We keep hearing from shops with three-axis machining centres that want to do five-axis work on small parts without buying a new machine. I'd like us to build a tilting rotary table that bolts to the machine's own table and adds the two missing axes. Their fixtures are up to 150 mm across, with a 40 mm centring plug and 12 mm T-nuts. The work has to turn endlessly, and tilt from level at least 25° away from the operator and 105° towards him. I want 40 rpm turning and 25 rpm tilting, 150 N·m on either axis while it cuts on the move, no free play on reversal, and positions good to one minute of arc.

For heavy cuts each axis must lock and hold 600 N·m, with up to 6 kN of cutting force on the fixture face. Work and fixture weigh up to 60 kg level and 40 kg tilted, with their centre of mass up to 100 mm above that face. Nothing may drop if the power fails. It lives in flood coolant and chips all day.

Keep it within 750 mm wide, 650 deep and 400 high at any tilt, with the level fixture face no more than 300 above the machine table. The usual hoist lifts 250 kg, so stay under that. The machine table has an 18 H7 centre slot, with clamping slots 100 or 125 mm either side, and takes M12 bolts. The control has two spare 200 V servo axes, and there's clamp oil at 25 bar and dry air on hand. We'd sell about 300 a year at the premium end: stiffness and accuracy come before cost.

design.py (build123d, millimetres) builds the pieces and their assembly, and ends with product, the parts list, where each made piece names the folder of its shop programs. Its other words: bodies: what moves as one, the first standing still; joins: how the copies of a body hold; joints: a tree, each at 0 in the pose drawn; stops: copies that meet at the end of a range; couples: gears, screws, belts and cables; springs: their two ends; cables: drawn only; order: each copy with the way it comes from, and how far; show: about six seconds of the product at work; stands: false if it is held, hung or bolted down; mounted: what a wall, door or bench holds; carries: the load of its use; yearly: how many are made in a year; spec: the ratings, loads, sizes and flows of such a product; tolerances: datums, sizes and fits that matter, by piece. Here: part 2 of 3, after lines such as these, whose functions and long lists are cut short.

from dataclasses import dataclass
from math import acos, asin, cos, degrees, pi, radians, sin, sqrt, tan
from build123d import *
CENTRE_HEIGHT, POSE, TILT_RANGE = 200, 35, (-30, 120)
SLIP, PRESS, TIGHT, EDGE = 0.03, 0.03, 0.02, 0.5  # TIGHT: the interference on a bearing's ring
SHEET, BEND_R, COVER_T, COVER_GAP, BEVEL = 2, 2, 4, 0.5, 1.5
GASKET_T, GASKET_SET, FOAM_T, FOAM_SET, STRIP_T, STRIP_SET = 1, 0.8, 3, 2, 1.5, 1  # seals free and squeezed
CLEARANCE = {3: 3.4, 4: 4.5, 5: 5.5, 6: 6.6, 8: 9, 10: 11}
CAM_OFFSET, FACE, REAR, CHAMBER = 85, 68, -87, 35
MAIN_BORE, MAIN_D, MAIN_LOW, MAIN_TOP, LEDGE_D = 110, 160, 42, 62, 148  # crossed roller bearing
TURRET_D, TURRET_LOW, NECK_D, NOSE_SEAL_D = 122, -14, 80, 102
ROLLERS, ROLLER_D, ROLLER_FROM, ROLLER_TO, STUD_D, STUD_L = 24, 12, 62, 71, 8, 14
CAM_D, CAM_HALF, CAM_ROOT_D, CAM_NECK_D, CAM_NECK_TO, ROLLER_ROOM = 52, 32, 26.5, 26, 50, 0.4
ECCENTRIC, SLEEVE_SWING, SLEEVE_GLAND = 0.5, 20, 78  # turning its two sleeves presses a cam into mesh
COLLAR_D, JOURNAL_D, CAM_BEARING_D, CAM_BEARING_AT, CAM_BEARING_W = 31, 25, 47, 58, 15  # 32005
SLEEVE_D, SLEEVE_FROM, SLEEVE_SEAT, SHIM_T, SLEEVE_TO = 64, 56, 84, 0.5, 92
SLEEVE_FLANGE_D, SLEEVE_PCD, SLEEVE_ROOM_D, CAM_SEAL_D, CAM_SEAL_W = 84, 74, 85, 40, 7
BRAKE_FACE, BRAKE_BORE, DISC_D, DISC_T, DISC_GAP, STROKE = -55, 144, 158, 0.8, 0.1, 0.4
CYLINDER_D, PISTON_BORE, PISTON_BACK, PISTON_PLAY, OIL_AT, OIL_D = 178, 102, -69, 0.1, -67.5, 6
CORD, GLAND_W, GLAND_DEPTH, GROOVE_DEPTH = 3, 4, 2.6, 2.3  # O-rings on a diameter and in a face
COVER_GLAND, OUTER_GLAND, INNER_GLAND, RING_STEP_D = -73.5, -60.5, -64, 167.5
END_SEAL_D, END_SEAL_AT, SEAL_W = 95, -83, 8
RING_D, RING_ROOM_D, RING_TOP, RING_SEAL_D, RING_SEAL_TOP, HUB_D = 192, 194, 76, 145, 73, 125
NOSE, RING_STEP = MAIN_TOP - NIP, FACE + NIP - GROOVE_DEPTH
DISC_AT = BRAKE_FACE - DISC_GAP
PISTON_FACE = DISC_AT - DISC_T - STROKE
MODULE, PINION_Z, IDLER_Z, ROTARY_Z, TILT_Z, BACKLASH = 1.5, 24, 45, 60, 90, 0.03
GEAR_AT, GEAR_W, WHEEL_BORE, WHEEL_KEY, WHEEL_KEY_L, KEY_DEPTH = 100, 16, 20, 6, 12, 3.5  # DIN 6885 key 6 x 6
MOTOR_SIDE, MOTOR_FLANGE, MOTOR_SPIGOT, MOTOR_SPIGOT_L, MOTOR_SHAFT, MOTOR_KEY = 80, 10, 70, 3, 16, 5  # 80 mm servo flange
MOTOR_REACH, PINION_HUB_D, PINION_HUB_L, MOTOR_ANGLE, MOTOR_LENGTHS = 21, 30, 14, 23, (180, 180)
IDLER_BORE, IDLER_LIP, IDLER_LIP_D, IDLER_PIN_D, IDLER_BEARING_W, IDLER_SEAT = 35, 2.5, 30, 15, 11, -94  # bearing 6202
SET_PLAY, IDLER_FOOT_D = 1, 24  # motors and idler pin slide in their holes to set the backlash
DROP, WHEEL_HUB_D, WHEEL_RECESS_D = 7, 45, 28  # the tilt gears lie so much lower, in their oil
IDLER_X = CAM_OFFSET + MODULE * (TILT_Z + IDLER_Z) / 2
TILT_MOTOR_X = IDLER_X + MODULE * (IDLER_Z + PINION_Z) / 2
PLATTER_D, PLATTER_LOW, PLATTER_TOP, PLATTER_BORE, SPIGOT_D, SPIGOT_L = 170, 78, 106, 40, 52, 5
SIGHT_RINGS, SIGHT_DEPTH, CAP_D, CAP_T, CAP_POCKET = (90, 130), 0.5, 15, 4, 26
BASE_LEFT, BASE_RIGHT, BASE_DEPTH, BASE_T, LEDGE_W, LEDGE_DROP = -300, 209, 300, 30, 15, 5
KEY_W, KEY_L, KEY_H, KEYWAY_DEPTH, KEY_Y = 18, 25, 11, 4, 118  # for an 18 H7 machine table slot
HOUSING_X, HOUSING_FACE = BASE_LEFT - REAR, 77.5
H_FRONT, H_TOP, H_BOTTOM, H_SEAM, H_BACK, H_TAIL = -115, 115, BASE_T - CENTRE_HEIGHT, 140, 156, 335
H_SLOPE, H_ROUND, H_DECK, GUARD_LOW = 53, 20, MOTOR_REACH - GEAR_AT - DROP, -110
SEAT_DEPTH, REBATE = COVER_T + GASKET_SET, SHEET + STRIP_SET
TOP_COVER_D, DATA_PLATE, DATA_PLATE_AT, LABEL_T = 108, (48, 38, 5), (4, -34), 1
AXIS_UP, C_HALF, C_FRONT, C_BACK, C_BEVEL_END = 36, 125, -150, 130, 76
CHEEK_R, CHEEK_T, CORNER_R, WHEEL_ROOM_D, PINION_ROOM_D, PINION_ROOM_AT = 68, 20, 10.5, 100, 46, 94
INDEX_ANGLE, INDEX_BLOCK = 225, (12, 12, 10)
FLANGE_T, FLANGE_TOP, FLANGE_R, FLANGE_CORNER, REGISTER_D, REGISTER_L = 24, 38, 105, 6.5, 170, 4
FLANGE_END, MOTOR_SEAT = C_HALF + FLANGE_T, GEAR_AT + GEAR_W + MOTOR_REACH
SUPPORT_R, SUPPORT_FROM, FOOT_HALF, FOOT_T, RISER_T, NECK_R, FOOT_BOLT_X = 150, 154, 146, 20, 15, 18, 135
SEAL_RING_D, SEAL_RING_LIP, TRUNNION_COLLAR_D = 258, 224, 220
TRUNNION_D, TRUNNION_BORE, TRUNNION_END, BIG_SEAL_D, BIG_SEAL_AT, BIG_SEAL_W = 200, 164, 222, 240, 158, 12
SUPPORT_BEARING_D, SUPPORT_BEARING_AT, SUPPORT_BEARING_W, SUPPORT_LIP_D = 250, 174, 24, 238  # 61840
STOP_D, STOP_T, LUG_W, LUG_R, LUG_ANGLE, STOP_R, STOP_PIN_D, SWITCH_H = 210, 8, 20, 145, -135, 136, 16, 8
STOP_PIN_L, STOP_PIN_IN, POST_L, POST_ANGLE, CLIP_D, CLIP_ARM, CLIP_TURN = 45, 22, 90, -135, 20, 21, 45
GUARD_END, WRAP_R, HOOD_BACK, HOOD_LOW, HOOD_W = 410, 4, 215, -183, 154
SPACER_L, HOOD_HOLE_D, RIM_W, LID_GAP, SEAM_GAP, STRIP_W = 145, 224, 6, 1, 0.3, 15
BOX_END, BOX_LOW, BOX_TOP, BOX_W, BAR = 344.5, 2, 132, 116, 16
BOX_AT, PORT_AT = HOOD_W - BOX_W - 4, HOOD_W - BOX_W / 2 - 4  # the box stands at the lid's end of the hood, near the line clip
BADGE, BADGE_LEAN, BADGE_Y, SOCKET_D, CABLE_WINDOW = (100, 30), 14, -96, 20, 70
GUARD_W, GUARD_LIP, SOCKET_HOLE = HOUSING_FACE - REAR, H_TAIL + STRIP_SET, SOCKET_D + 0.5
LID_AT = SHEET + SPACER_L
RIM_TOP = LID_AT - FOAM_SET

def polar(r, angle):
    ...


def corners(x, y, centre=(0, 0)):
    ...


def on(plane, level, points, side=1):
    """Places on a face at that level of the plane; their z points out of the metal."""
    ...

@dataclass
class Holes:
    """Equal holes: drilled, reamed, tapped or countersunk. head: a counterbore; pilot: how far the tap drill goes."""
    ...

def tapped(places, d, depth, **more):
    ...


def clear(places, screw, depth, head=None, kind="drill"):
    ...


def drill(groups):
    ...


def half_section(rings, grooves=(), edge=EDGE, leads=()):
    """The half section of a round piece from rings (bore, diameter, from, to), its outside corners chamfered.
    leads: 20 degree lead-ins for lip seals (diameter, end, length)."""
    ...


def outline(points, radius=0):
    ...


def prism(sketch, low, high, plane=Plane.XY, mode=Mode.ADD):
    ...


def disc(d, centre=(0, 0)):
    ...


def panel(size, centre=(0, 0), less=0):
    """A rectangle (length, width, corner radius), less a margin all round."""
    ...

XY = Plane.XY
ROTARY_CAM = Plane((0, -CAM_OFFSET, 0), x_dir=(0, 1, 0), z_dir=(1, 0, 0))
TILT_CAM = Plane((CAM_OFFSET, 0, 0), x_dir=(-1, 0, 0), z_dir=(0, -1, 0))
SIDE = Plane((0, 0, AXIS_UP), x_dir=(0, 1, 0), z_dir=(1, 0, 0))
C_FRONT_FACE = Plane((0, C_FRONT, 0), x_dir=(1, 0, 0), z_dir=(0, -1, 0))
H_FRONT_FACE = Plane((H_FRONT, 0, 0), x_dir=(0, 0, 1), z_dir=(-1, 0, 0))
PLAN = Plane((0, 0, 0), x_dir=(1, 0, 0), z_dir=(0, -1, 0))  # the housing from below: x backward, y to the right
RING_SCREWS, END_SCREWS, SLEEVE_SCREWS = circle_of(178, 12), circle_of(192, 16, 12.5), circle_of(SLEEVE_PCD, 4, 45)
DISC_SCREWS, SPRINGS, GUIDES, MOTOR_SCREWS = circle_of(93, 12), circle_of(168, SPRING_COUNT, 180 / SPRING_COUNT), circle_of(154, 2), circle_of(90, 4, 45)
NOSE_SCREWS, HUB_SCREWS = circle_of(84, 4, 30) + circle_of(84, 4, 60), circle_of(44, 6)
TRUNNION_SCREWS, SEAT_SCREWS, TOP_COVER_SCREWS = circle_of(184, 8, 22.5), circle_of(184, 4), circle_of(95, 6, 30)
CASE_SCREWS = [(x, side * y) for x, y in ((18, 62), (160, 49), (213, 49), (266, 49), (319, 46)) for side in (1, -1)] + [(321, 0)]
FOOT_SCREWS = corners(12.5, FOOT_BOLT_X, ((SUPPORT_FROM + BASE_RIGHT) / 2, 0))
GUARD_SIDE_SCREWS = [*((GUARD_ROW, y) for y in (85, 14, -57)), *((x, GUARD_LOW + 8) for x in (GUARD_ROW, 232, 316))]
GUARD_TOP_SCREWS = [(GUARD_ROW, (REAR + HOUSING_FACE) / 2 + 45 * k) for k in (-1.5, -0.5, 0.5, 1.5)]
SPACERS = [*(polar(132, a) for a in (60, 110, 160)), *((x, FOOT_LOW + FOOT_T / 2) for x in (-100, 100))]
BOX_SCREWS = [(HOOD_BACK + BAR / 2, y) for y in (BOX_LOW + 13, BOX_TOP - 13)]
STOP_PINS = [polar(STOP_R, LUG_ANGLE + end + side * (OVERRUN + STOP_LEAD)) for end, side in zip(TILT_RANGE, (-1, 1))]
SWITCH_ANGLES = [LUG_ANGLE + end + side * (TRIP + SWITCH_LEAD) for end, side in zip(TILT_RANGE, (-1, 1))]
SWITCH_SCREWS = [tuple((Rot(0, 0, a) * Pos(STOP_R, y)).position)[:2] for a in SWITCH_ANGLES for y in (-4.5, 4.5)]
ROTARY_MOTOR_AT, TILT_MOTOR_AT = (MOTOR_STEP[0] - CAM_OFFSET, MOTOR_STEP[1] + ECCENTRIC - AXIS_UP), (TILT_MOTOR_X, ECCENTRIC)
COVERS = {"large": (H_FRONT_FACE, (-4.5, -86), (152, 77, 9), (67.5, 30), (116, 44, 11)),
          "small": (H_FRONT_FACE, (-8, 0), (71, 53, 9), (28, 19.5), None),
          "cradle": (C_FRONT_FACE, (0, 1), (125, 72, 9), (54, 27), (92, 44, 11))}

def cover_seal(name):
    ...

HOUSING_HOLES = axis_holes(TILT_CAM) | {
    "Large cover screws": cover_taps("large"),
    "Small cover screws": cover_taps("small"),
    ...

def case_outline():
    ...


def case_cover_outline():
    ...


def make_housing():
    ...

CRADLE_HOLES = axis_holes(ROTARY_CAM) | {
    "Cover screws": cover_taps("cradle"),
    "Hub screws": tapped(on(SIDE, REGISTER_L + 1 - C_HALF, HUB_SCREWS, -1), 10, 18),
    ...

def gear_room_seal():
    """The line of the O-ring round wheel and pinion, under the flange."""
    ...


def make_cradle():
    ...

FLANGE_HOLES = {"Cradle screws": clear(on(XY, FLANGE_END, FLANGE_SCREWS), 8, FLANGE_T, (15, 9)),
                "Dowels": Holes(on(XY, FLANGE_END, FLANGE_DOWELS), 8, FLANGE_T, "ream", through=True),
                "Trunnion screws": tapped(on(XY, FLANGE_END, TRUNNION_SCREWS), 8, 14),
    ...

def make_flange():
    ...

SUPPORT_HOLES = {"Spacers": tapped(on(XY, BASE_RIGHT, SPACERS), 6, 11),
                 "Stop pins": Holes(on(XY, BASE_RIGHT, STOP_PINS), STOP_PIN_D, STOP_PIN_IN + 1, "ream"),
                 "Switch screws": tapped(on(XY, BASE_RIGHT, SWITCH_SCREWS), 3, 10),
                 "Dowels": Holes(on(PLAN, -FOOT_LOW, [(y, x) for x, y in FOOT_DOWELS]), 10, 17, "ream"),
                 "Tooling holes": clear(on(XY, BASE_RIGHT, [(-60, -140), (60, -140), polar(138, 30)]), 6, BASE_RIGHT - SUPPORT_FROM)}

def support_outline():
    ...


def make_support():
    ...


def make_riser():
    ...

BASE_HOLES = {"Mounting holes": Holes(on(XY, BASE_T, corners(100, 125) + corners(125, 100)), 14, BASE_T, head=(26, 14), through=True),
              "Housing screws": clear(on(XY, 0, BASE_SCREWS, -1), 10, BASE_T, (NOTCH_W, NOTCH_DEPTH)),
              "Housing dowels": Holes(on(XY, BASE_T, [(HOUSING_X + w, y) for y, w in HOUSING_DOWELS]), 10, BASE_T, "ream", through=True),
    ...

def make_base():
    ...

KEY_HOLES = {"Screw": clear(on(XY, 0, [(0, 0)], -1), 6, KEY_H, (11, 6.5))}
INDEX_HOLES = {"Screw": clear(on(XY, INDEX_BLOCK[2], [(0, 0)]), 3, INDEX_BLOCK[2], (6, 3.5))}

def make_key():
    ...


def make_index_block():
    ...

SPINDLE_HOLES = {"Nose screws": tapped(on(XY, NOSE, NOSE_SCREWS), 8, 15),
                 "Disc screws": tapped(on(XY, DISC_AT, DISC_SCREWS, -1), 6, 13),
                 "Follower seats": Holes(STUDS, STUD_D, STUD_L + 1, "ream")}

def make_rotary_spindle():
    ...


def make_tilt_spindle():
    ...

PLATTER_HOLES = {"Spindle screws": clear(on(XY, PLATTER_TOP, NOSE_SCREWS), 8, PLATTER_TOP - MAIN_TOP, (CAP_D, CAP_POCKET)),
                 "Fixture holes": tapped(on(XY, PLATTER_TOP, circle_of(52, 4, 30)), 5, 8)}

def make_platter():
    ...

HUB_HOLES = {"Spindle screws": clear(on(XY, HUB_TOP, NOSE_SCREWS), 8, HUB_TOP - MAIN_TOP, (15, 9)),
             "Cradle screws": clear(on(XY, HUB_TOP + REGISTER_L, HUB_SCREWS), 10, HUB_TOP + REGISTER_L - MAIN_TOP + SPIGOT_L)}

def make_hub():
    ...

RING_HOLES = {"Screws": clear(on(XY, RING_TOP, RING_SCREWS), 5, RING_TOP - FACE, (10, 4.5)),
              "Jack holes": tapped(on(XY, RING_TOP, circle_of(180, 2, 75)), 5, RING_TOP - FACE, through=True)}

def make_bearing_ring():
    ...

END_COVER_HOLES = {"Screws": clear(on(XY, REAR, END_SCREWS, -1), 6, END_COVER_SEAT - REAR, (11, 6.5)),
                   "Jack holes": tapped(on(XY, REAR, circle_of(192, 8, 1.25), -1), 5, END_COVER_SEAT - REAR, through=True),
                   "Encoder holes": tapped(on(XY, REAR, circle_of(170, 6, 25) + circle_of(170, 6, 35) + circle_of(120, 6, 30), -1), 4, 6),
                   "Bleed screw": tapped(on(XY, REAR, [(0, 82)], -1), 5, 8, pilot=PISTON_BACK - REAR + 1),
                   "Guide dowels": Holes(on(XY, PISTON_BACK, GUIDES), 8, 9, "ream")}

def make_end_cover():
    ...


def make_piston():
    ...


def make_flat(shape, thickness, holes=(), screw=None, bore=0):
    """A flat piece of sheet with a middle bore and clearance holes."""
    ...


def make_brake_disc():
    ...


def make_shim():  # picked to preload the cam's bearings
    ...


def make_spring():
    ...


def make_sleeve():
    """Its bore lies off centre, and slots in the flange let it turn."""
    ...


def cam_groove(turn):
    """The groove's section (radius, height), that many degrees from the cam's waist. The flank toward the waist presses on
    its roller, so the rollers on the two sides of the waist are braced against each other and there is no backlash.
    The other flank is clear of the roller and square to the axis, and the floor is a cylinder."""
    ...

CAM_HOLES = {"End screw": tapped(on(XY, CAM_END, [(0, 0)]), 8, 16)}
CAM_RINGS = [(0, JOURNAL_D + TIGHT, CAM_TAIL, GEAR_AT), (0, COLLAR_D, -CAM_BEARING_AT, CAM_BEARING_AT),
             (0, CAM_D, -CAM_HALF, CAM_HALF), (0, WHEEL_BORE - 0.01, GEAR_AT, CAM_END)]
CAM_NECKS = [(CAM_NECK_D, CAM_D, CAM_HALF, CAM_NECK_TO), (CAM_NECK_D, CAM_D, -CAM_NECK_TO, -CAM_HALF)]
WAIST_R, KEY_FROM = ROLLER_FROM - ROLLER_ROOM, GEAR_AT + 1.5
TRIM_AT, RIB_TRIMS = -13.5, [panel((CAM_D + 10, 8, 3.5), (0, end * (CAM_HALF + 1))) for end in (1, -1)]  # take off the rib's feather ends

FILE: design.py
def make_cam():
    """Drawn as ground: its flanks are cut with stock to spare, and ground to this size after hardening."""
    with BuildPart() as part:
        revolve(half_section(CAM_RINGS, CAM_NECKS), Axis.Z)
        Torus(CAM_OFFSET, WAIST_R, mode=Mode.SUBTRACT)
        for start in range(0, 840, 280):
            turns = range(start, start + 281, 20)
            groove = Solid.make_loft([Rot(0, 0, t) * Wire.make_polygon([(r, 0, z) for r, z in cam_groove(t)]) for t in turns])
            add([groove, Rot(180, 0, 0) * groove], mode=Mode.SUBTRACT)
        for trim in RIB_TRIMS:
            prism(trim, -CAM_D, TRIM_AT, Plane.YZ, Mode.SUBTRACT)
        with BuildSketch(Plane.YZ.offset(WHEEL_BORE / 2 - KEY_DEPTH)):
            with Locations((0, KEY_FROM + WHEEL_KEY_L / 2)):
                SlotOverall(WHEEL_KEY_L, WHEEL_KEY, rotation=90)
        extrude(amount=KEY_DEPTH, mode=Mode.SUBTRACT)
        drill(CAM_HOLES)
    return part.part


TRUNNION_HOLES = {"Screws": clear(on(XY, TRUNNION_END, TRUNNION_SCREWS), 8, TRUNNION_END - FLANGE_END),
                  "Seat screws": clear(on(XY, TRUNNION_END, SEAT_SCREWS), 6, TRUNNION_END - FLANGE_END, (11, 6.5))}  # hold it without the stop ring


def make_trunnion():
    with BuildPart() as part:
        revolve(half_section([(TRUNNION_BORE, REGISTER_D - SLIP, FLANGE_END - REGISTER_L, FLANGE_END),
                              (TRUNNION_BORE, TRUNNION_COLLAR_D, FLANGE_END, SUPPORT_BEARING_AT),
                              (TRUNNION_BORE, TRUNNION_D + PRESS, FLANGE_END, TRUNNION_END)],
                             edge=1, leads=[(TRUNNION_COLLAR_D, SUPPORT_BEARING_AT, -4)]), Axis.Z)
        drill(TRUNNION_HOLES)
    return part.part


def make_seal_ring():
    with BuildPart() as part:
        revolve(half_section([(SEAL_RING_LIP, BIG_SEAL_D, SUPPORT_FROM, BIG_SEAL_AT),
                              (BIG_SEAL_D, SEAL_RING_D + 2 * PRESS, SUPPORT_FROM, SUPPORT_BEARING_AT)], edge=1), Axis.Z)
    return part.part


STOP_HOLES = {"Clip post": tapped([Rot(0, 0, POST_ANGLE) * Pos(*SEAT_SCREWS[0], STOP_T)], 6, STOP_T, through=True)}


def make_stop_blank():
    with BuildSketch() as shape:
        Circle(STOP_D / 2)
        Rectangle(LUG_R, LUG_W, LUG_ANGLE, align=(Align.MIN, Align.CENTER))
        fillet([v for v in shape.vertices() if v.Y < -1], 4)
    return make_flat(shape.sketch, STOP_T, TRUNNION_SCREWS, 8, TRUNNION_BORE)


def make_stop_ring():
    with BuildPart() as part:
        add(make_stop_blank())
        drill(STOP_HOLES)
    return part.part


# ---------------------------------------------------------------- gears

def gear_outline(teeth):
    """Involute teeth of 20 degrees, one of them on the x axis."""
    pitch_r = MODULE * teeth / 2
    base_r, root_r, tip_r = pitch_r * cos(radians(20)), pitch_r - 1.25 * MODULE, pitch_r + MODULE
    involute = lambda r: tan(a := acos(min(base_r / r, 1))) - a
    half = lambda r: degrees((pi * MODULE / 2 - BACKLASH) / 2 / pitch_r + involute(pitch_r) - involute(r))
    radii = [root_r + (tip_r - root_r) * k / 4 for k in range(5)]
    with BuildLine() as tooth:
        rise = Spline(*(polar(r, -half(r)) for r in radii))
        fall = Spline(*(polar(r, half(r)) for r in reversed(radii)))
        RadiusArc(rise @ 1, fall @ 0, -tip_r)
        RadiusArc(fall @ 1, polar(root_r, 360 / teeth - half(root_r)), -root_r)
    return Face(Wire([edge.rotate(Axis.Z, 360 * k / teeth) for k in range(teeth) for edge in tooth.edges()]))


def keyway_top(bore, key):
    return bore / 2 + key / 2 - 0.2  # DIN 6885 hub depth


def cut_keyed_bore(bore, key, low, high):
    top = keyway_top(bore, key)
    prism(disc(bore), low, high, mode=Mode.SUBTRACT)
    prism(outline(corners(top / 2, key / 2, (top / 2, 0))), low, high, mode=Mode.SUBTRACT)


def make_wheel(teeth, drop=0):
    with BuildPart() as part:
        prism(gear_outline(teeth), drop, drop + GEAR_W)
        if drop:
            prism(disc(WHEEL_HUB_D), 0, drop)
            prism(disc(WHEEL_RECESS_D), GEAR_W, drop + GEAR_W, mode=Mode.SUBTRACT)
        cut_keyed_bore(WHEEL_BORE, WHEEL_KEY, 0, GEAR_W)
    return part.part


PINION_HOLES = {"Set screw": tapped(on(Plane.XZ, PINION_HUB_D / 2, [(0, -PINION_HUB_L / 2)]), 5, 8.5, through=True)}

def make_pinion():
    with BuildPart() as part:
        prism(gear_outline(PINION_Z), 0, GEAR_W)
        prism(disc(PINION_HUB_D), -PINION_HUB_L, 0)
        cut_keyed_bore(MOTOR_SHAFT, MOTOR_KEY, -PINION_HUB_L, GEAR_W)
        drill(PINION_HOLES)
    return part.part


def make_idler():
    with BuildPart() as part:
        prism(gear_outline(IDLER_Z), 0, GEAR_W)
        prism(disc(IDLER_LIP_D), 0, IDLER_LIP, mode=Mode.SUBTRACT)
        prism(disc(IDLER_BORE - TIGHT), IDLER_LIP, GEAR_W, mode=Mode.SUBTRACT)
    return part.part


PIN_FOOT, PIN_END = -IDLER_SEAT - GEAR_AT - DROP, IDLER_LIP + IDLER_BEARING_W - 0.5

PIN_RINGS = [(0, IDLER_FOOT_D, PIN_FOOT, -2), (0, 20, PIN_FOOT, IDLER_LIP), (0, IDLER_PIN_D, IDLER_LIP, PIN_END)]
PIN_HOLES = {"End screws": tapped(on(XY, PIN_END, [(0, 0)]) + on(XY, PIN_FOOT, [(0, 0)], -1), 6, 12)}


def make_idler_pin():
    with BuildPart() as part:
        revolve(half_section(PIN_RINGS), Axis.Z)
        drill(PIN_HOLES)
    return part.part


# ---------------------------------------------------------------- covers and guards

def sunk(points):
    return {"Screws": clear(on(XY, COVER_T, points), 4, COVER_T, kind="sink")}


def make_sunk_cover(shape, points):
    with BuildPart() as part:
        prism(shape, 0, COVER_T)
        drill(sunk(points))
    return part.part


def cover_plan(name):
    """The outline and the screws of a flush cover."""
    if name == "top":
        return disc(TOP_COVER_D - 2 * COVER_GAP), TOP_COVER_SCREWS
    if name == "case":
        return offset(case_cover_outline(), -COVER_GAP), CASE_SCREWS
    return panel(COVERS[name][2], less=COVER_GAP), corners(*COVERS[name][3])


def make_cover(name):
    return make_sunk_cover(*cover_plan(name))


def make_gasket(name):
    shape, screws = cover_plan(name)
    return make_flat(shape - (case_outline() if name == "case" else disc(SLEEVE_ROOM_D)), GASKET_T, screws, 4)


def make_data_plate():
    return make_flat(panel(DATA_PLATE), LABEL_T)


def make_badge():
    return make_flat(outline([(x + BADGE_LEAN * y / BADGE[1], y) for x, y in corners(BADGE[0] / 2, BADGE[1] / 2)], 4), LABEL_T)


def boxed(front, back, low, top, less=0):
    """A guard's side view, with its rear corners rounded."""
    with BuildSketch() as side:
        Polygon((front, low + less), (back - less, low + less), (back - less, top - less), (front, top - less), align=None)
        fillet(side.vertices().group_by(Axis.X)[-1], WRAP_R + SHEET - less)
    return side.sketch


GUARD, BOX = (H_SEAM, GUARD_END, GUARD_LOW, H_TOP), (HOOD_BACK + FOAM_SET, BOX_END, BOX_LOW, BOX_TOP)
SOCKET_GRID = corners(22, 22)
GUARD_SOCKETS = [(y, (REAR + HOUSING_FACE) / 2) for y in (70, 30, -10)]
BOX_SOCKETS = [(y + (BOX_LOW + BOX_TOP) / 2, z + BOX_W / 2) for y, z in SOCKET_GRID]
GUARD_PURGE = [(y, HOUSING_FACE - 35) for y in (75, -75)]  # air blown through each guard cools the motor and keeps coolant out
HOOD_PURGE = [(y, PORT_AT) for y in (-30, -145)]
GUARD_EARTH, BOX_EARTH = (-50, (REAR + HOUSING_FACE) / 2), ((BOX_LOW + BOX_TOP) / 2, BOX_W / 2)


def make_guard_wrap():
    with BuildPart() as part:
        prism(boxed(*GUARD), REAR, HOUSING_FACE)
        prism(boxed(*GUARD, SHEET), REAR, HOUSING_FACE, mode=Mode.SUBTRACT)
        prism(outline(corners(GUARD_LIP, SHEET, (0, GUARD_LOW))), REAR, HOUSING_FACE, mode=Mode.SUBTRACT)
        drill({"Screws": clear(on(PLAN, -H_TOP, GUARD_TOP_SCREWS, -1), 5, SHEET),
               "Earth screw": clear(on(Plane.YZ, GUARD_END, [GUARD_EARTH]), 5, SHEET),
               "Sockets": Holes(on(Plane.YZ, GUARD_END, GUARD_SOCKETS + GUARD_PURGE), SOCKET_HOLE, SHEET)})
    return part.part


def make_guard_side():
    with BuildSketch() as side:
        add(boxed(*GUARD, SHEET))
        Polygon(*corners((GUARD_LIP - H_SEAM) / 2, SHEET, ((GUARD_LIP + H_SEAM) / 2, GUARD_LOW + SHEET)), align=None)
        fillet(side.vertices().sort_by_distance((H_SEAM, GUARD_LOW))[0], 7)
    return make_flat(side.sketch, SHEET, GUARD_SIDE_SCREWS, 5)


def make_guard_sill():  # stands on the guard's lower lip and presses a seal against the housing's tail
    return make_flat(outline(corners(STRIP_W / 2, GUARD_W / 2 - SHEET)), SHEET)


def make_box_wrap():
    with BuildPart() as part:
        prism(boxed(*BOX), 0, BOX_W)
        prism(boxed(*BOX, SHEET), 0, BOX_W, mode=Mode.SUBTRACT)
        drill({"Earth screw": clear(on(Plane.YZ, BOX_END, [BOX_EARTH]), 5, SHEET),
               "Sockets": Holes(on(Plane.YZ, BOX_END, BOX_SOCKETS), SOCKET_HOLE, SHEET)})
    return part.part


def make_box_side():
    return make_flat(boxed(*BOX, SHEET), SHEET, BOX_SCREWS, 5)


BAR_L = BOX_W - 2 * SHEET
BAR_HOLES = {"Screws": tapped(on(XY, BAR_L, [(0, 0)]) + on(XY, 0, [(0, 0)], -1), 5, 10)}


def make_box_bar():
    with BuildPart() as part:
        prism(outline(corners(BAR / 2, BAR / 2)), 0, BAR_L)
        drill(BAR_HOLES)
    return part.part


def hood_outline(front=0, back=0):
    """The right guard's side view, less a margin at the front and top, and one at the back and bottom."""
    r = SUPPORT_R - front
    with BuildSketch() as side:
        with BuildLine():
            Polyline((-r, 0), (-r, HOOD_LOW + back), (HOOD_BACK - back, HOOD_LOW + back), (HOOD_BACK - back, r), (0, r))
            RadiusArc((0, r), (-r, 0), -r)
        make_face()
    return side.sketch


def make_hood_front():
    """One skin from the ring support to the right edge."""
    with BuildPart() as part:
        prism(hood_outline(), 0, HOOD_W)
        prism(hood_outline(SHEET), 0, HOOD_W, mode=Mode.SUBTRACT)
    return part.part


TRAY_BEND = BEND_R + SHEET
TRAY_HOLES = {"Spacers": clear(on(XY, SHEET, SPACERS), 6, SHEET), "Switch screws": clear(on(XY, SHEET, SWITCH_SCREWS), 4, SHEET),
              "Stop pins": Holes(on(XY, SHEET, STOP_PINS), STOP_PIN_D + 2, SHEET), "Trunnion": Holes(on(XY, SHEET, [(0, 0)]), HOOD_HOLE_D, SHEET)}
EAR_W, EAR_FROM = BEND_R - SEAM_GAP, TRAY_BEND + 1  # the two flanges meet corner to corner and are welded
WINDOW, WINDOW_AT = (CABLE_WINDOW, CABLE_WINDOW, 10), ((BOX_LOW + BOX_TOP) / 2, PORT_AT)


def make_hood_tray():
    with BuildSketch() as flange:
        with Locations((-TRAY_BEND, TRAY_BEND)):
            Circle(TRAY_BEND)
            Circle(BEND_R, mode=Mode.SUBTRACT)
        Rectangle(TRAY_BEND, TRAY_BEND, align=(Align.MAX, Align.MIN), mode=Mode.INTERSECT)
        Polygon((-SHEET, TRAY_BEND), (0, TRAY_BEND), (0, HOOD_W), (-SHEET, HOOD_W), align=None)
    inside = SUPPORT_R - SHEET
    with BuildPart() as part:
        prism(hood_outline(SHEET, TRAY_BEND), 0, SHEET)
        prism(flange.sketch, -inside, -HOOD_LOW - TRAY_BEND, Plane((HOOD_BACK, 0, 0), x_dir=(1, 0, 0), z_dir=(0, -1, 0)))
        prism(flange.sketch, TRAY_BEND - HOOD_BACK, inside, Plane((0, HOOD_LOW, 0), x_dir=(0, -1, 0), z_dir=(-1, 0, 0)))
        with BuildSketch(XY.offset(EAR_FROM)):
            with Locations((HOOD_BACK - SHEET, HOOD_LOW + TRAY_BEND - EAR_W)):
                Rectangle(SHEET, EAR_W, align=Align.MIN)
            with Locations((HOOD_BACK - TRAY_BEND, HOOD_LOW)):
                Rectangle(EAR_W, SHEET, align=Align.MIN)
        extrude(amount=HOOD_W - EAR_FROM)
        prism(panel(WINDOW, WINDOW_AT), HOOD_BACK - SHEET, HOOD_BACK, Plane.YZ, Mode.SUBTRACT)
        drill(TRAY_HOLES | {"Purge air": Holes(on(Plane.YZ, HOOD_BACK, HOOD_PURGE), SOCKET_HOLE, SHEET)})
    return part.part


def rim_outline():
    return hood_outline(SHEET, SHEET) - hood_outline(SHEET + RIM_W, SHEET + RIM_W)


def make_hood_rim():  # welded inside the skin, it carries the lid's seal
    return make_flat(rim_outline(), COVER_T)


def make_hood_lid():  # sunk in the hood's right side
    return make_flat(hood_outline(SHEET + LID_GAP, SHEET + LID_GAP), COVER_T, SPACERS, 6)


def make_hood_gasket():  # between ring support and hood
    pins = [disc(STOP_PIN_D, spot) for spot in STOP_PINS]
    return make_flat(support_outline() - pins - [disc(CLEARANCE[3], spot) for spot in SWITCH_SCREWS], GASKET_T, SPACERS, 6, SUPPORT_LIP_D)


# ---------------------------------------------------------------- bought parts

def make_ring(bore, d, low, high, edge=EDGE):
    with BuildPart() as part:
        revolve(half_section([(bore, d, low, high)], edge=edge), Axis.Z)
    return part.part


def make_bearing(bore, d, low, width):
    """The inner and the outer ring."""
    return make_ring(bore, (bore + d) / 2, low, low + width), make_ring((bore + d) / 2, d, low, low + width)


def make_screw(d, length, head_d, head_h, key, form="cap"):
    """Cap (ISO 4762), button (ISO 7380), countersunk (ISO 10642) and set screws (ISO 4026), and plugs (DIN 908)."""
    r, rim, tip = d / 2, head_d / 2, d / 10
    top = head_h if form in ("cap", "button") else 0
    with BuildPart() as part:
        with BuildSketch(Plane.XZ):
            with BuildLine():
                head = {"cap": [(r, 0), (rim, 0), (rim, 0.9 * top), (rim - 0.1 * top, top)], "button": [(r, 0), (rim, 0), (rim, 0.15 * top)],
                        "sunk": [(r, r - rim), (rim, 0)], "set": [(r, 0)]}[form]
                Polyline((0, top), (0, -length), (r - tip, -length), (r, tip - length), *head)
                if form == "button":
                    head.append(RadiusArc(head[-1], (0.65 * key, top), -rim) @ 1)
                Line(head[-1], (0, top))
            make_face()
        revolve(axis=Axis.Z)
        with BuildSketch(XY.offset(top)):
            RegularPolygon(key / 2, 6, major_radius=False)
        extrude(amount=-0.55 * head_h, mode=Mode.SUBTRACT)
    return part.part


def cap_screw(d, length):
    head_d, key = {3: (5.5, 2.5), 5: (8.5, 4), 6: (10, 5), 8: (13, 6), 10: (16, 8)}[d]
    return make_screw(d, length, head_d, d, key)


def button_screw(d, length):
    head_d, key = {5: (9.5, 3), 6: (10.5, 4), 8: (14, 5)}[d]
    return make_screw(d, length, head_d, 0.55 * d, key, "button")


def make_o_ring(bore):
    with BuildPart() as part:
        Torus((bore + CORD) / 2, CORD / 2)
    return part.part


def make_laid_o_ring(shape):
    """An O-ring as it lies in a groove of that outline, under a face at z = 0."""
    line = Pos(0, 0, -GROOVE_DEPTH / 2) * shape.face().outer_wire()
    with BuildPart() as part:
        with BuildSketch(Plane(line @ 0, z_dir=line % 0)):
            Circle(CORD / 2)
        sweep(path=line)
    return part.part


STRIP_FRONT, STRIP_LOW, STRIP_TOP = H_BACK - STRIP_W, GUARD_LOW + SHEET, H_TOP - REBATE + STRIP_T


def make_guard_side_gasket():
    """Gaskets cut from self-adhesive foam seal the guard all round: in the housing's side rebates, over its top and across its tail."""
    with BuildSketch() as side:
        Polygon((STRIP_FRONT, STRIP_LOW), (H_TAIL, STRIP_LOW), (H_TAIL, STRIP_LOW + STRIP_W), (H_BACK, STRIP_LOW + STRIP_W),
                (H_BACK, STRIP_TOP), (STRIP_FRONT, STRIP_TOP), align=None)
        fillet(side.vertices().sort_by_distance((STRIP_FRONT, STRIP_LOW))[0], 6)
    return make_flat(side.sketch, STRIP_T, GUARD_SIDE_SCREWS, 5)


def make_guard_top_gasket():
    return make_flat(outline(corners(STRIP_W / 2, GUARD_W / 2 - REBATE, (H_BACK - STRIP_W / 2, (REAR + HOUSING_FACE) / 2))), STRIP_T, GUARD_TOP_SCREWS, 5)


def make_guard_sill_gasket():
    return make_flat(outline(corners(STRIP_W / 2, GUARD_W / 2 - SHEET)), STRIP_T)


def make_lid_tape():
    return make_flat(rim_outline(), FOAM_T)


def make_box_tape():
    inside = ((BOX_TOP - BOX_LOW) / 2 - SHEET, BOX_W / 2 - SHEET)
    return make_flat(outline(corners(inside[0] + 4, inside[1] + 4)) - outline(corners(*inside)), FOAM_T)


def make_grommet():
    """It grips the switches' cables, the motor's two and the hose where they leave the hood."""
    with BuildPart() as part:
        prism(panel(WINDOW), -8, 0)
        prism(panel(WINDOW, less=-3), 0, 4)
        for d, spot in zip((8, 7, 10, 8), SOCKET_GRID):
            prism(disc(d, spot), -8, 4, mode=Mode.SUBTRACT)
    return part.part


def make_line_clip():
    """It holds the lines that swing with the cradle, so that they bend in a free loop to the grommet."""
    centre = (CLIP_ARM, CLIP_D / 2 + 3)
    with BuildPart() as part:
        prism(outline([(-7, 0), (CLIP_ARM - 4, 0), (CLIP_ARM - 4, 2), (-7, 2)]), -7.5, 7.5, Plane.YZ)
        prism(disc(CLIP_D + 6, centre), -7.5, 7.5, Plane.YZ)
        prism(disc(CLIP_D, centre), -7.5, 7.5, Plane.YZ, Mode.SUBTRACT)
        drill({"Screw": clear(on(XY, 2, [(0, 0)]), 6, 2)})
    return part.part


def make_pull_dowel(d, length):
    with BuildPart() as part:
        add(make_ring(0, d + 0.01, 0, length, d / 10))
        drill({"Thread": Holes(on(XY, length, [(0, 0)]), d / 2 + 1, d)})
    return part.part


def make_breather():
    with BuildPart() as part:
        add(make_screw(10, 8, 10, 5, 5, "set"))
        drill({"Air way": Holes(on(XY, 0, [(0, 0)]), 3, 8)})
    return part.part


def make_turned(rings, hexagon=None):
    """A round bought part, with a hexagon (across flats, from, to) if it has one."""
    with BuildPart() as part:
        revolve(half_section(rings, edge=0.3), Axis.Z)
        if hexagon:
            with BuildSketch(XY.offset(hexagon[1])):
                RegularPolygon(hexagon[0] / 2, 6, major_radius=False)
                if rings[0][0]:
                    Circle(rings[0][0] / 2, mode=Mode.SUBTRACT)
            extrude(amount=hexagon[2] - hexagon[1])
    return part.part


def make_spacer(length, stud):
    with BuildPart() as part:
        add(make_turned([(0, 6, -stud, 0)], (10, 0, length)))
        drill({"Thread": Holes(on(XY, length, [(0, 0)]), 6, 14)})
    return part.part


def make_pressure_switch():
    """On a tee in the clamp's line; it tells the control whether the axis is clamped."""
    with BuildPart() as part:
        add(make_turned([(4, 10, -50, -5)], (19, -38, -12)))
        prism(disc(18, (0, -25)), -32, -5, Plane.YZ)
    return part.part


def make_parallel_key(size, length):
    with BuildPart() as part:
        with BuildSketch(Plane.YZ):
            SlotOverall(length, size, rotation=90, align=(Align.MIN, Align.CENTER))
        extrude(amount=size)
    return part.part


def make_motor(length):
    """The stator; the shaft points along +z from the flange at z = 0."""
    with BuildPart() as part:
        prism(panel((MOTOR_SIDE, MOTOR_SIDE, 8)), 30 - length, 0)
        for spot in MOTOR_SCREWS:
            prism(panel((24, 24, 6), (spot[0] * 1.18, spot[1] * 1.18)), -length, -MOTOR_FLANGE, mode=Mode.SUBTRACT)
        prism(disc(MOTOR_SIDE - 8), -length, 30 - length)
        prism(disc(MOTOR_SPIGOT - SLIP), 0, MOTOR_SPIGOT_L)
        for z, d in ((15 - length, 16), (50 - length, 20)):
            prism(disc(d, (0, z)), MOTOR_SIDE / 2 - 8, MOTOR_SIDE / 2 + 14, Plane.YZ)
        prism(disc(MOTOR_SHAFT + 4), -60, 3, mode=Mode.SUBTRACT)
        drill({"Screws": clear(on(XY, 0, MOTOR_SCREWS), 6, MOTOR_FLANGE)})
    return part.part


def make_rotor():
    with BuildPart() as part:
        revolve(half_section([(0, MOTOR_SHAFT + 4, -60, 3), (0, MOTOR_SHAFT, 3, 40)]), Axis.Z)
        with Locations((MOTOR_SHAFT / 2 - 3, 0, 10)):
            add(make_parallel_key(MOTOR_KEY, 25))
    return part.part


def make_switch():
    with BuildPart() as part:
        prism(panel((28, 18, 2), (STOP_R - 8, 0)), 0, SWITCH_H)
        drill({"Screws": clear(on(XY, SWITCH_H, [(STOP_R, -4.5), (STOP_R, 4.5)]), 3, SWITCH_H, (6, 3.5))})
    return part.part


# ---------------------------------------------------------------- places in the product

def along_tilt(x=0, turn=0):
    """A frame on the tilt axis: z to the right, x backward, y upward."""
    return BASE * Plane((x, 0, CENTRE_HEIGHT), x_dir=(0, 1, 0), z_dir=(1, 0, 0)).location * Rot(0, 0, turn)


def meshed(turn, teeth, toward, mate_teeth):
    """The turn of a gear that lies toward that angle from a turned gear, and meshes with it."""
    return toward + 180 + ((toward - turn) * teeth + 180) / mate_teeth


FLIP, BASE = Rot(180, 0, 0), Pos(0, 0, KEY_H - KEYWAY_DEPTH)
FIXED, SWING, HOUSING, HOOD = along_tilt(), along_tilt(0, POSE), along_tilt(HOUSING_X), along_tilt(BASE_RIGHT + GASKET_SET)
CRADLE = SWING * SIDE.location.inverse()
BOX_PLACE, HOOD_WINDOW = HOOD * Pos(0, 0, BOX_AT), HOOD * on(Plane.YZ, HOOD_BACK, [WINDOW_AT])[0]
CASTINGS, SPINDLES = [CRADLE, HOUSING], [CRADLE, along_tilt(HOUSING_X, POSE)]
CAM_BORES = [casting * Pos(0, 0, ECCENTRIC) * cam.location for casting, cam in zip(CASTINGS, (ROTARY_CAM, TILT_CAM))]
SLEEVES = [casting * Plane(cam.origin, (0, 0, 1), cam.z_dir * end).location for casting, cam in zip(CASTINGS, (ROTARY_CAM, TILT_CAM)) for end in (1, -1)]
CAM_ENDS = [bore * end for bore in CAM_BORES for end in (Location(), FLIP)]
CAMS = [CAM_BORES[0], CAM_BORES[1] * Rot(0, 0, POSE * ROLLERS)]
IDLER_TURN = meshed(POSE * ROLLERS, TILT_Z, 180, IDLER_Z)
IDLER = CAM_BORES[1] * Pos(CAM_OFFSET - IDLER_X, 0, GEAR_AT + DROP)
IDLER_DECK = IDLER * Pos(0, 0, -MOTOR_REACH) * FLIP
MOTORS = [SWING * Pos(*ROTARY_MOTOR_AT, MOTOR_SEAT) * Rot(0, 0, MOTOR_ANGLE) * FLIP,
          CAM_BORES[1] * Pos(CAM_OFFSET - TILT_MOTOR_X, 0, -H_DECK) * Rot(0, 0, 180)]

ROTORS = [MOTORS[0] * Rot(0, 0, MOTOR_ANGLE - meshed(0, ROTARY_Z, MOTOR_ANGLE, PINION_Z)),
          MOTORS[1] * Rot(0, 0, 180 + meshed(IDLER_TURN, IDLER_Z, 180, PINION_Z))]
PINIONS = [rotor * Pos(0, 0, MOTOR_REACH) for rotor in ROTORS]
INDEX = CRADLE * CRADLE_HOLES["Index screw"].places[0]
FEET = [BASE * p for p in on(XY, BASE_T + RISER_T + FOOT_T, FOOT_SCREWS)]
KEYS = on(XY, 0, [(0, -KEY_Y), (0, KEY_Y)])

SOCKETS = [*(HOUSING * p for p in on(Plane.YZ, GUARD_END, GUARD_SOCKETS)), *(BOX_PLACE * p for p in on(Plane.YZ, BOX_END, BOX_SOCKETS))]
PURGES = [*(HOUSING * p for p in on(Plane.YZ, GUARD_END, GUARD_PURGE)), *(HOOD * p for p in on(Plane.YZ, HOOD_BACK, HOOD_PURGE))]
SILL = HOUSING * on(Plane.YZ, GUARD_LIP, [(GUARD_LOW + SHEET + STRIP_W / 2, (REAR + HOUSING_FACE) / 2)])[0]
EARTHS = [HOUSING * on(Plane.YZ, GUARD_END, [GUARD_EARTH])[0], BOX_PLACE * on(Plane.YZ, BOX_END, [BOX_EARTH])[0]]
UNIONS, CLIP = [SOCKETS[2], SOCKETS[6]], SWING * Pos(0, 0, TRUNNION_END + POST_L) * STOP_HOLES["Clip post"].places[0] * Rot(0, 0, CLIP_TURN)
NIPPLES = [CRADLE * CRADLE_HOLES["Clamp port"].places[0], HOUSING * HOUSING_HOLES["Clamp port"].places[0]]


def seats(frames, holes, lift=0):
    return [frame * seat for frame in (frames if isinstance(frames, list) else [frames]) for seat in holes.seats(lift)]


def cover_place(frame, name):
    return frame * on(COVERS[name][0], -COVER_T, [COVERS[name][1]])[0]


COVER_PLACES = {"cradle": cover_place(CRADLE, "cradle"), "large": cover_place(HOUSING, "large"), "small": cover_place(HOUSING, "small"),
                "top": HOUSING * TILT_CAM.location * FLIP * Pos(0, 0, H_TOP - COVER_T), "case": HOUSING * on(PLAN, -H_BOTTOM - COVER_T, [(0, 0)])[0]}
COVER_SCREWS = {name: seats(place, sunk(cover_plan(name)[1])["Screws"]) for name, place in COVER_PLACES.items()}
PLUGS = [*seats(CRADLE, CRADLE_HOLES["Fill plug"]), *seats(CRADLE, CRADLE_HOLES["Drain plug"]),
         *(seat for name in ("Fill plug", "Drain plug", "Gear case plugs") for seat in seats(HOUSING, HOUSING_HOLES[name]))]
LEVEL_PLUG, BATH_GLASS = seats(CRADLE, CRADLE_HOLES["Level plug"])[0], seats(HOUSING, HOUSING_HOLES["Bath glass"])[0]
BREATHERS = seats(HOUSING, HOUSING_HOLES["Bath breather"]) + seats(HOUSING, HOUSING_HOLES["Gear case breather"], 2)
GLASSES = seats(CRADLE, CRADLE_HOLES["Sight glass"]) + seats(HOUSING, HOUSING_HOLES["Sight glass"])
PASSAGE_PLUGS = seats(CRADLE, CRADLE_HOLES["Passage plugs"], -0.5)
GUARD_SCREWS = [*seats(HOUSING, HOUSING_HOLES["Guard side screws"], REBATE), *seats(HOUSING, HOUSING_HOLES["Guard top screws"], REBATE)]
BOX_BARS = [BOX_PLACE * p for p in on(XY, SHEET, BOX_SCREWS)]


def at(places, piece):
    return [place * piece for place in places]


if __name__ == "__main__":
    main_inner, main_outer = make_bearing(MAIN_BORE, MAIN_D, MAIN_LOW, MAIN_TOP - MAIN_LOW)
    cone, cup = make_bearing(JOURNAL_D, CAM_BEARING_D, CAM_BEARING_AT, CAM_BEARING_W)
    support_inner, support_outer = make_bearing(TRUNNION_D, SUPPORT_BEARING_D, SUPPORT_BEARING_AT, SUPPORT_BEARING_W)
    idler_inner, idler_outer = make_bearing(IDLER_PIN_D, IDLER_BORE, IDLER_LIP, IDLER_BEARING_W)
    follower = make_turned([(0, STUD_D + PRESS, -STUD_L, 0), (0, STUD_D + 2, 0, 2), (0, ROLLER_D, ROLLER_FROM - TURRET_D / 2, ROLLER_TO - TURRET_D / 2)])
    socket = make_turned([(0, SOCKET_D, -12, 12)], (26, 0, 4))
    assembly = Compound(children=[
        BASE * make_base(),  # Base
        *at(KEYS, make_key()),  # Guide key
        *at(seats(KEYS, KEY_HOLES["Screw"]), cap_screw(6, 12)),  # Key screw
        *at(seats(BASE, BASE_HOLES["Housing screws"]), cap_screw(10, 35)),  # Housing screw
        *at([p * FLIP for p in seats(BASE, BASE_HOLES["Housing dowels"], 14)], make_pull_dowel(10, 40)),  # Housing dowel
        CRADLE * make_cradle(),  # Cradle
        HOUSING * make_housing(),  # Tilt housing
        SPINDLES[0] * make_rotary_spindle(),  # Rotary spindle
        SPINDLES[1] * make_tilt_spindle(),  # Tilt spindle
        *at(seats(SPINDLES, SPINDLE_HOLES["Follower seats"]), follower),  # Roller follower
        *at(SPINDLES, main_inner),  # Main bearing inner
        *at(CASTINGS, main_outer),  # Main bearing outer
        *at([c * Pos(0, 0, RING_STEP + GROOVE_DEPTH / 2) for c in CASTINGS], make_o_ring(MAIN_D)),  # Front O-ring
        *at(CASTINGS, make_bearing_ring()),  # Bearing ring
        *at(CASTINGS, make_ring(HUB_D, RING_SEAL_D, RING_SEAL_TOP - SEAL_W, RING_SEAL_TOP)),  # Front seal
        *at(seats(CASTINGS, RING_HOLES["Screws"]), cap_screw(5, 12)),  # Ring screw
        *at([s * Pos(0, 0, MAIN_TOP - GROOVE_DEPTH / 2) for s in SPINDLES], make_o_ring(NOSE_SEAL_D - CORD)),  # Nose O-ring
        SPINDLES[0] * make_platter(),  # Platter
        SPINDLES[1] * make_hub(),  # Tilt hub
        *at(seats(SPINDLES[0], PLATTER_HOLES["Spindle screws"]) + seats(SPINDLES[1], HUB_HOLES["Spindle screws"]), cap_screw(8, 30)),  # Nose screw
        *at(seats(CRADLE, PLATTER_HOLES["Spindle screws"], CAP_POCKET - CAP_T), make_turned([(CAP_D - 2, CAP_D + 0.08, 0, CAP_T), (0, CAP_D, CAP_T - 1.5, CAP_T)])),  # Screw cap
        *at([SPINDLES[1] * p for p in on(XY, MAIN_TOP - SPIGOT_L, HUB_SCREWS, -1)], cap_screw(10, 50)),  # Hub screw
        *at(CAMS, make_cam()),  # Roller cam
        *at(CAM_ENDS, cone),  # Cam bearing cone
        *at(CAM_ENDS, cup),  # Cam bearing cup
        *at([sleeve * Pos(0, 0, SLEEVE_SEAT) for sleeve in SLEEVES], make_shim()),  # Shim
        *at(SLEEVES, make_sleeve()),  # Cam sleeve
        *at([sleeve * p for sleeve in SLEEVES for p in on(XY, SLEEVE_TO, SLEEVE_SCREWS)], cap_screw(5, 16)),  # Sleeve screw
        SLEEVES[2] * Pos(0, 0, SLEEVE_GLAND) * make_o_ring(59),  # Sleeve O-ring
        CAM_ENDS[2] * make_ring(JOURNAL_D, CAM_SEAL_D, SLEEVE_TO - CAM_SEAL_W, SLEEVE_TO),  # Cam seal
        SLEEVES[1] * make_ring(0, WHEEL_ROOM_D, C_HALF - 11, C_HALF - 1),  # Cradle cap
        *at([s * Pos(0, 0, DISC_AT - DISC_T) for s in SPINDLES], make_brake_disc()),  # Brake disc
        *at(seats(SPINDLES, SPINDLE_HOLES["Disc screws"], DISC_T), button_screw(6, 12)),  # Disc screw
        *at([c * p for c in CASTINGS for p in on(XY, PISTON_FACE, SPRINGS)], make_spring()),  # Return spring
        *at(CASTINGS, make_piston()),  # Clamp piston
        *at([c * Pos(0, 0, OUTER_GLAND) for c in CASTINGS], make_o_ring(173)),  # Piston O-ring
        *at([c * Pos(0, 0, INNER_GLAND) for c in CASTINGS], make_o_ring(PISTON_BORE - 1)),  # Hub O-ring
        *at([c * Pos(0, 0, COVER_GLAND) for c in CASTINGS], make_o_ring(175)),  # Cover O-ring
        *at(CASTINGS, make_end_cover()),  # End cover
        *at(seats(CASTINGS, END_COVER_HOLES["Guide dowels"], -8), make_ring(0, 8, 0, 14, 0.8)),  # Piston dowel
        *at(CASTINGS, make_ring(NECK_D, END_SEAL_D, END_SEAL_AT, END_SEAL_AT + SEAL_W)),  # Rear seal
        *at(seats(CASTINGS, END_COVER_HOLES["Bleed screw"]), make_screw(5, 6, 5, 5, 2.5, "set")),  # Bleed screw
        *at(seats(CASTINGS, END_COVER_HOLES["Screws"]), cap_screw(6, 16)),  # End cover screw
        *at([c * Pos(WHEEL_BORE / 2 - KEY_DEPTH, 0, KEY_FROM) for c in CAMS], make_parallel_key(WHEEL_KEY, WHEEL_KEY_L)),  # Wheel key
        CAMS[0] * Pos(0, 0, GEAR_AT) * make_wheel(ROTARY_Z),  # Rotary wheel
        CAMS[1] * Pos(0, 0, GEAR_AT) * make_wheel(TILT_Z, DROP),  # Tilt wheel
        *at([c * Pos(0, 0, GEAR_AT + GEAR_W) for c in CAMS], make_ring(8.4, 24, 0, 2, 0)),  # Wheel washer
        *at([c * Pos(0, 0, GEAR_AT + GEAR_W + 2) for c in CAMS], button_screw(8, 16)),  # Wheel screw
        IDLER * make_idler_pin(),  # Idler pin
        IDLER * idler_inner,  # Idler bearing inner
        IDLER * idler_outer,  # Idler bearing outer
        IDLER * Rot(0, 0, IDLER_TURN) * make_idler(),  # Idler
        *at([IDLER * Pos(0, 0, IDLER_LIP + IDLER_BEARING_W), IDLER_DECK], make_ring(6.4, 18, 0, 1.6, 0)),  # Idler washer
        IDLER_DECK * Pos(0, 0, 1.6) * cap_screw(6, 20),  # Idler pin screw
        IDLER * Pos(0, 0, IDLER_LIP + IDLER_BEARING_W + 1.6) * button_screw(6, 12),  # Idler screw
        MOTORS[0] * make_motor(MOTOR_LENGTHS[0]),  # Rotary motor
        MOTORS[1] * make_motor(MOTOR_LENGTHS[1]),  # Tilt motor
        ROTORS[0] * make_rotor(),  # Rotary motor shaft
        ROTORS[1] * make_rotor(),  # Tilt motor shaft
        *at(PINIONS, make_pinion()),  # Pinion
        *at(seats(PINIONS, PINION_HOLES["Set screw"], (MOTOR_SHAFT - PINION_HUB_D) / 2 + 6), make_screw(5, 6, 5, 5, 2.5, "set")),  # Pinion screw
        *at([m * p for m in MOTORS for p in on(XY, -MOTOR_FLANGE, MOTOR_SCREWS, -1)], cap_screw(6, 20)),  # Motor screw
        MOTORS[0] * Pos(0, 0, MOTOR_SPIGOT_L + GROOVE_DEPTH / 2) * make_o_ring(64),  # Motor O-ring
        SWING * Pos(0, 0, C_HALF) * make_laid_o_ring(gear_room_seal()),  # Flange O-ring
        SWING * make_flange(),  # Cradle flange
        *at(seats(SWING, FLANGE_HOLES["Cradle screws"]), cap_screw(8, 30)),  # Flange screw
        *at(seats(CRADLE, CRADLE_HOLES["Flange dowels"], -11), make_pull_dowel(8, 32)),  # Flange dowel
        SWING * make_trunnion(),  # Trunnion
        *at(seats(SWING, TRUNNION_HOLES["Seat screws"]), cap_screw(6, 80)),  # Trunnion seat screw
        SWING * Pos(0, 0, TRUNNION_END) * make_stop_ring(),  # Stop ring
        CLIP * Pos(0, 0, -POST_L) * make_spacer(POST_L, 7),  # Clip post
        CLIP * make_line_clip(),  # Line clip
        CLIP * Pos(0, 0, 2) * button_screw(6, 12),  # Clip screw
        *at(seats(SWING, TRUNNION_HOLES["Screws"], STOP_T), cap_screw(8, 90)),  # Trunnion screw
        BASE * Pos(0, 0, BASE_T) * make_riser(),  # Riser
        FIXED * make_support(),  # Ring support
        FIXED * make_seal_ring(),  # Seal ring
        FIXED * make_ring(TRUNNION_COLLAR_D, BIG_SEAL_D, BIG_SEAL_AT, BIG_SEAL_AT + BIG_SEAL_W),  # Trunnion seal

        SWING * support_inner,  # Support bearing inner
        FIXED * support_outer,  # Support bearing outer
        *at(FEET, make_ring(10.5, 20, 0, 2, 0)),  # Foot washer
        *at([p * Pos(0, 0, 2) for p in FEET], cap_screw(10, 50)),  # Foot screw
        *at(seats(BASE, BASE_HOLES["Foot dowels"], -61), make_pull_dowel(10, 60)),  # Foot dowel

        *at(seats(FIXED, SUPPORT_HOLES["Stop pins"], -STOP_PIN_IN), make_ring(0, STOP_PIN_D + TIGHT, 0, STOP_PIN_L, 1.2)),  # Stop pin
        *at([HOOD * Pos(0, 0, SHEET) * Rot(0, 0, a) for a in SWITCH_ANGLES], make_switch()),  # Limit switch
        *at(seats(FIXED, SUPPORT_HOLES["Switch screws"], GASKET_SET + SHEET + SWITCH_H - 3.5), cap_screw(3, 16)),  # Switch screw
        COVER_PLACES["cradle"] * make_cover("cradle"),  # Cradle cover
        COVER_PLACES["large"] * make_cover("large"),  # Large cover
        COVER_PLACES["small"] * make_cover("small"),  # Small cover
        COVER_PLACES["top"] * make_cover("top"),  # Top cover
        COVER_PLACES["case"] * make_cover("case"),  # Gear case cover
        CRADLE * C_FRONT_FACE.offset(-COVER_T).location * make_laid_o_ring(cover_seal("cradle")),  # Cradle cover O-ring
        HOUSING * H_FRONT_FACE.offset(-COVER_T).location * make_laid_o_ring(cover_seal("large")),  # Large cover O-ring
        COVER_PLACES["top"] * Pos(0, 0, -GASKET_SET) * make_gasket("top"),  # Top gasket
        COVER_PLACES["case"] * Pos(0, 0, -GASKET_SET) * make_gasket("case"),  # Gear case gasket
        *at(sum(COVER_SCREWS.values(), []), make_screw(4, 12, 8.96, 3, 2.5, "sunk")),  # Cover screw
        *at(PLUGS, make_screw(20, 12, 25, 4, 8)),  # Oil plug
        LEVEL_PLUG * make_screw(10, 8, 14, 3, 5),  # Level plug
        *at(BREATHERS, make_breather()),  # Breather
        BATH_GLASS * make_turned([(12, 16, -8, 0), (12, 21, 0, 2)], (17, 2, 7)),  # Bath glass
        BATH_GLASS * make_ring(0, 12, 2, 6, 0),  # Bath glass window
        *at(GLASSES, make_turned([(16, SOCKET_D, -8, 0), (16, 25, 0, 2)], (22, 2, 7))),  # Sight glass
        *at(GLASSES, make_ring(0, 16, 2, 6, 0)),  # Sight glass window
        *at(PASSAGE_PLUGS, make_screw(8, 6, 8, 5, 4, "set")),  # Passage plug
        *at(NIPPLES, make_turned([(4, 10, -7, 0), (4, 10, 0, 28)], (14, 0, 16))),  # Hose nipple
        INDEX * Rot(0, 0, INDEX_ANGLE) * make_index_block(),  # Index block
        *at(seats(INDEX, INDEX_HOLES["Screw"]), cap_screw(3, 12)),  # Index screw
        *at(seats(CRADLE, CRADLE_HOLES["Vent screw"], 2), make_screw(5, 6, 5, 5, 2.5, "set")),  # Vent screw
        HOUSING * on(PLAN, -H_TOP, [DATA_PLATE_AT], -1)[0] * make_data_plate(),  # Data plate
        *at([HOUSING * Pos(0, 0, z) for z in (REAR + REBATE - STRIP_T, HOUSING_FACE - REBATE)], make_guard_side_gasket()),  # Guard side gasket
        HOUSING * PLAN.offset(REBATE - H_TOP - STRIP_T).location * make_guard_top_gasket(),  # Guard top gasket
        SILL * Pos(0, 0, -STRIP_SET) * make_guard_sill_gasket(),  # Guard sill gasket
        SILL * make_guard_sill(),  # Guard sill
        HOUSING * make_guard_wrap(),  # Guard wrap
        *at([HOUSING * Pos(0, 0, z) for z in (REAR, HOUSING_FACE - SHEET)], make_guard_side()),  # Guard side
        *at(GUARD_SCREWS, button_screw(5, 12)),  # Guard screw
        FIXED * Pos(0, 0, BASE_RIGHT) * make_hood_gasket(),  # Hood gasket
        HOOD * make_hood_tray(),  # Hood tray
        HOOD * make_hood_front(),  # Hood front
        HOOD * Pos(0, 0, RIM_TOP - COVER_T) * make_hood_rim(),  # Hood rim
        HOOD * Pos(0, 0, RIM_TOP) * make_lid_tape(),  # Lid tape
        HOOD * Pos(0, 0, LID_AT) * make_hood_lid(),  # Hood lid
        HOOD_WINDOW * make_box_tape(),  # Box tape
        HOOD_WINDOW * make_grommet(),  # Grommet
        *at([HOOD * p for p in on(XY, SHEET, SPACERS)], make_spacer(SPACER_L, 12)),  # Spacer
        *at([HOOD * p for p in on(XY, LID_AT + COVER_T, SPACERS)], button_screw(6, 12)),  # Lid screw
        HOOD * on(H_FRONT_FACE, SUPPORT_R + H_FRONT, [(HOOD_W / 2, BADGE_Y)])[0] * make_badge(),  # Badge
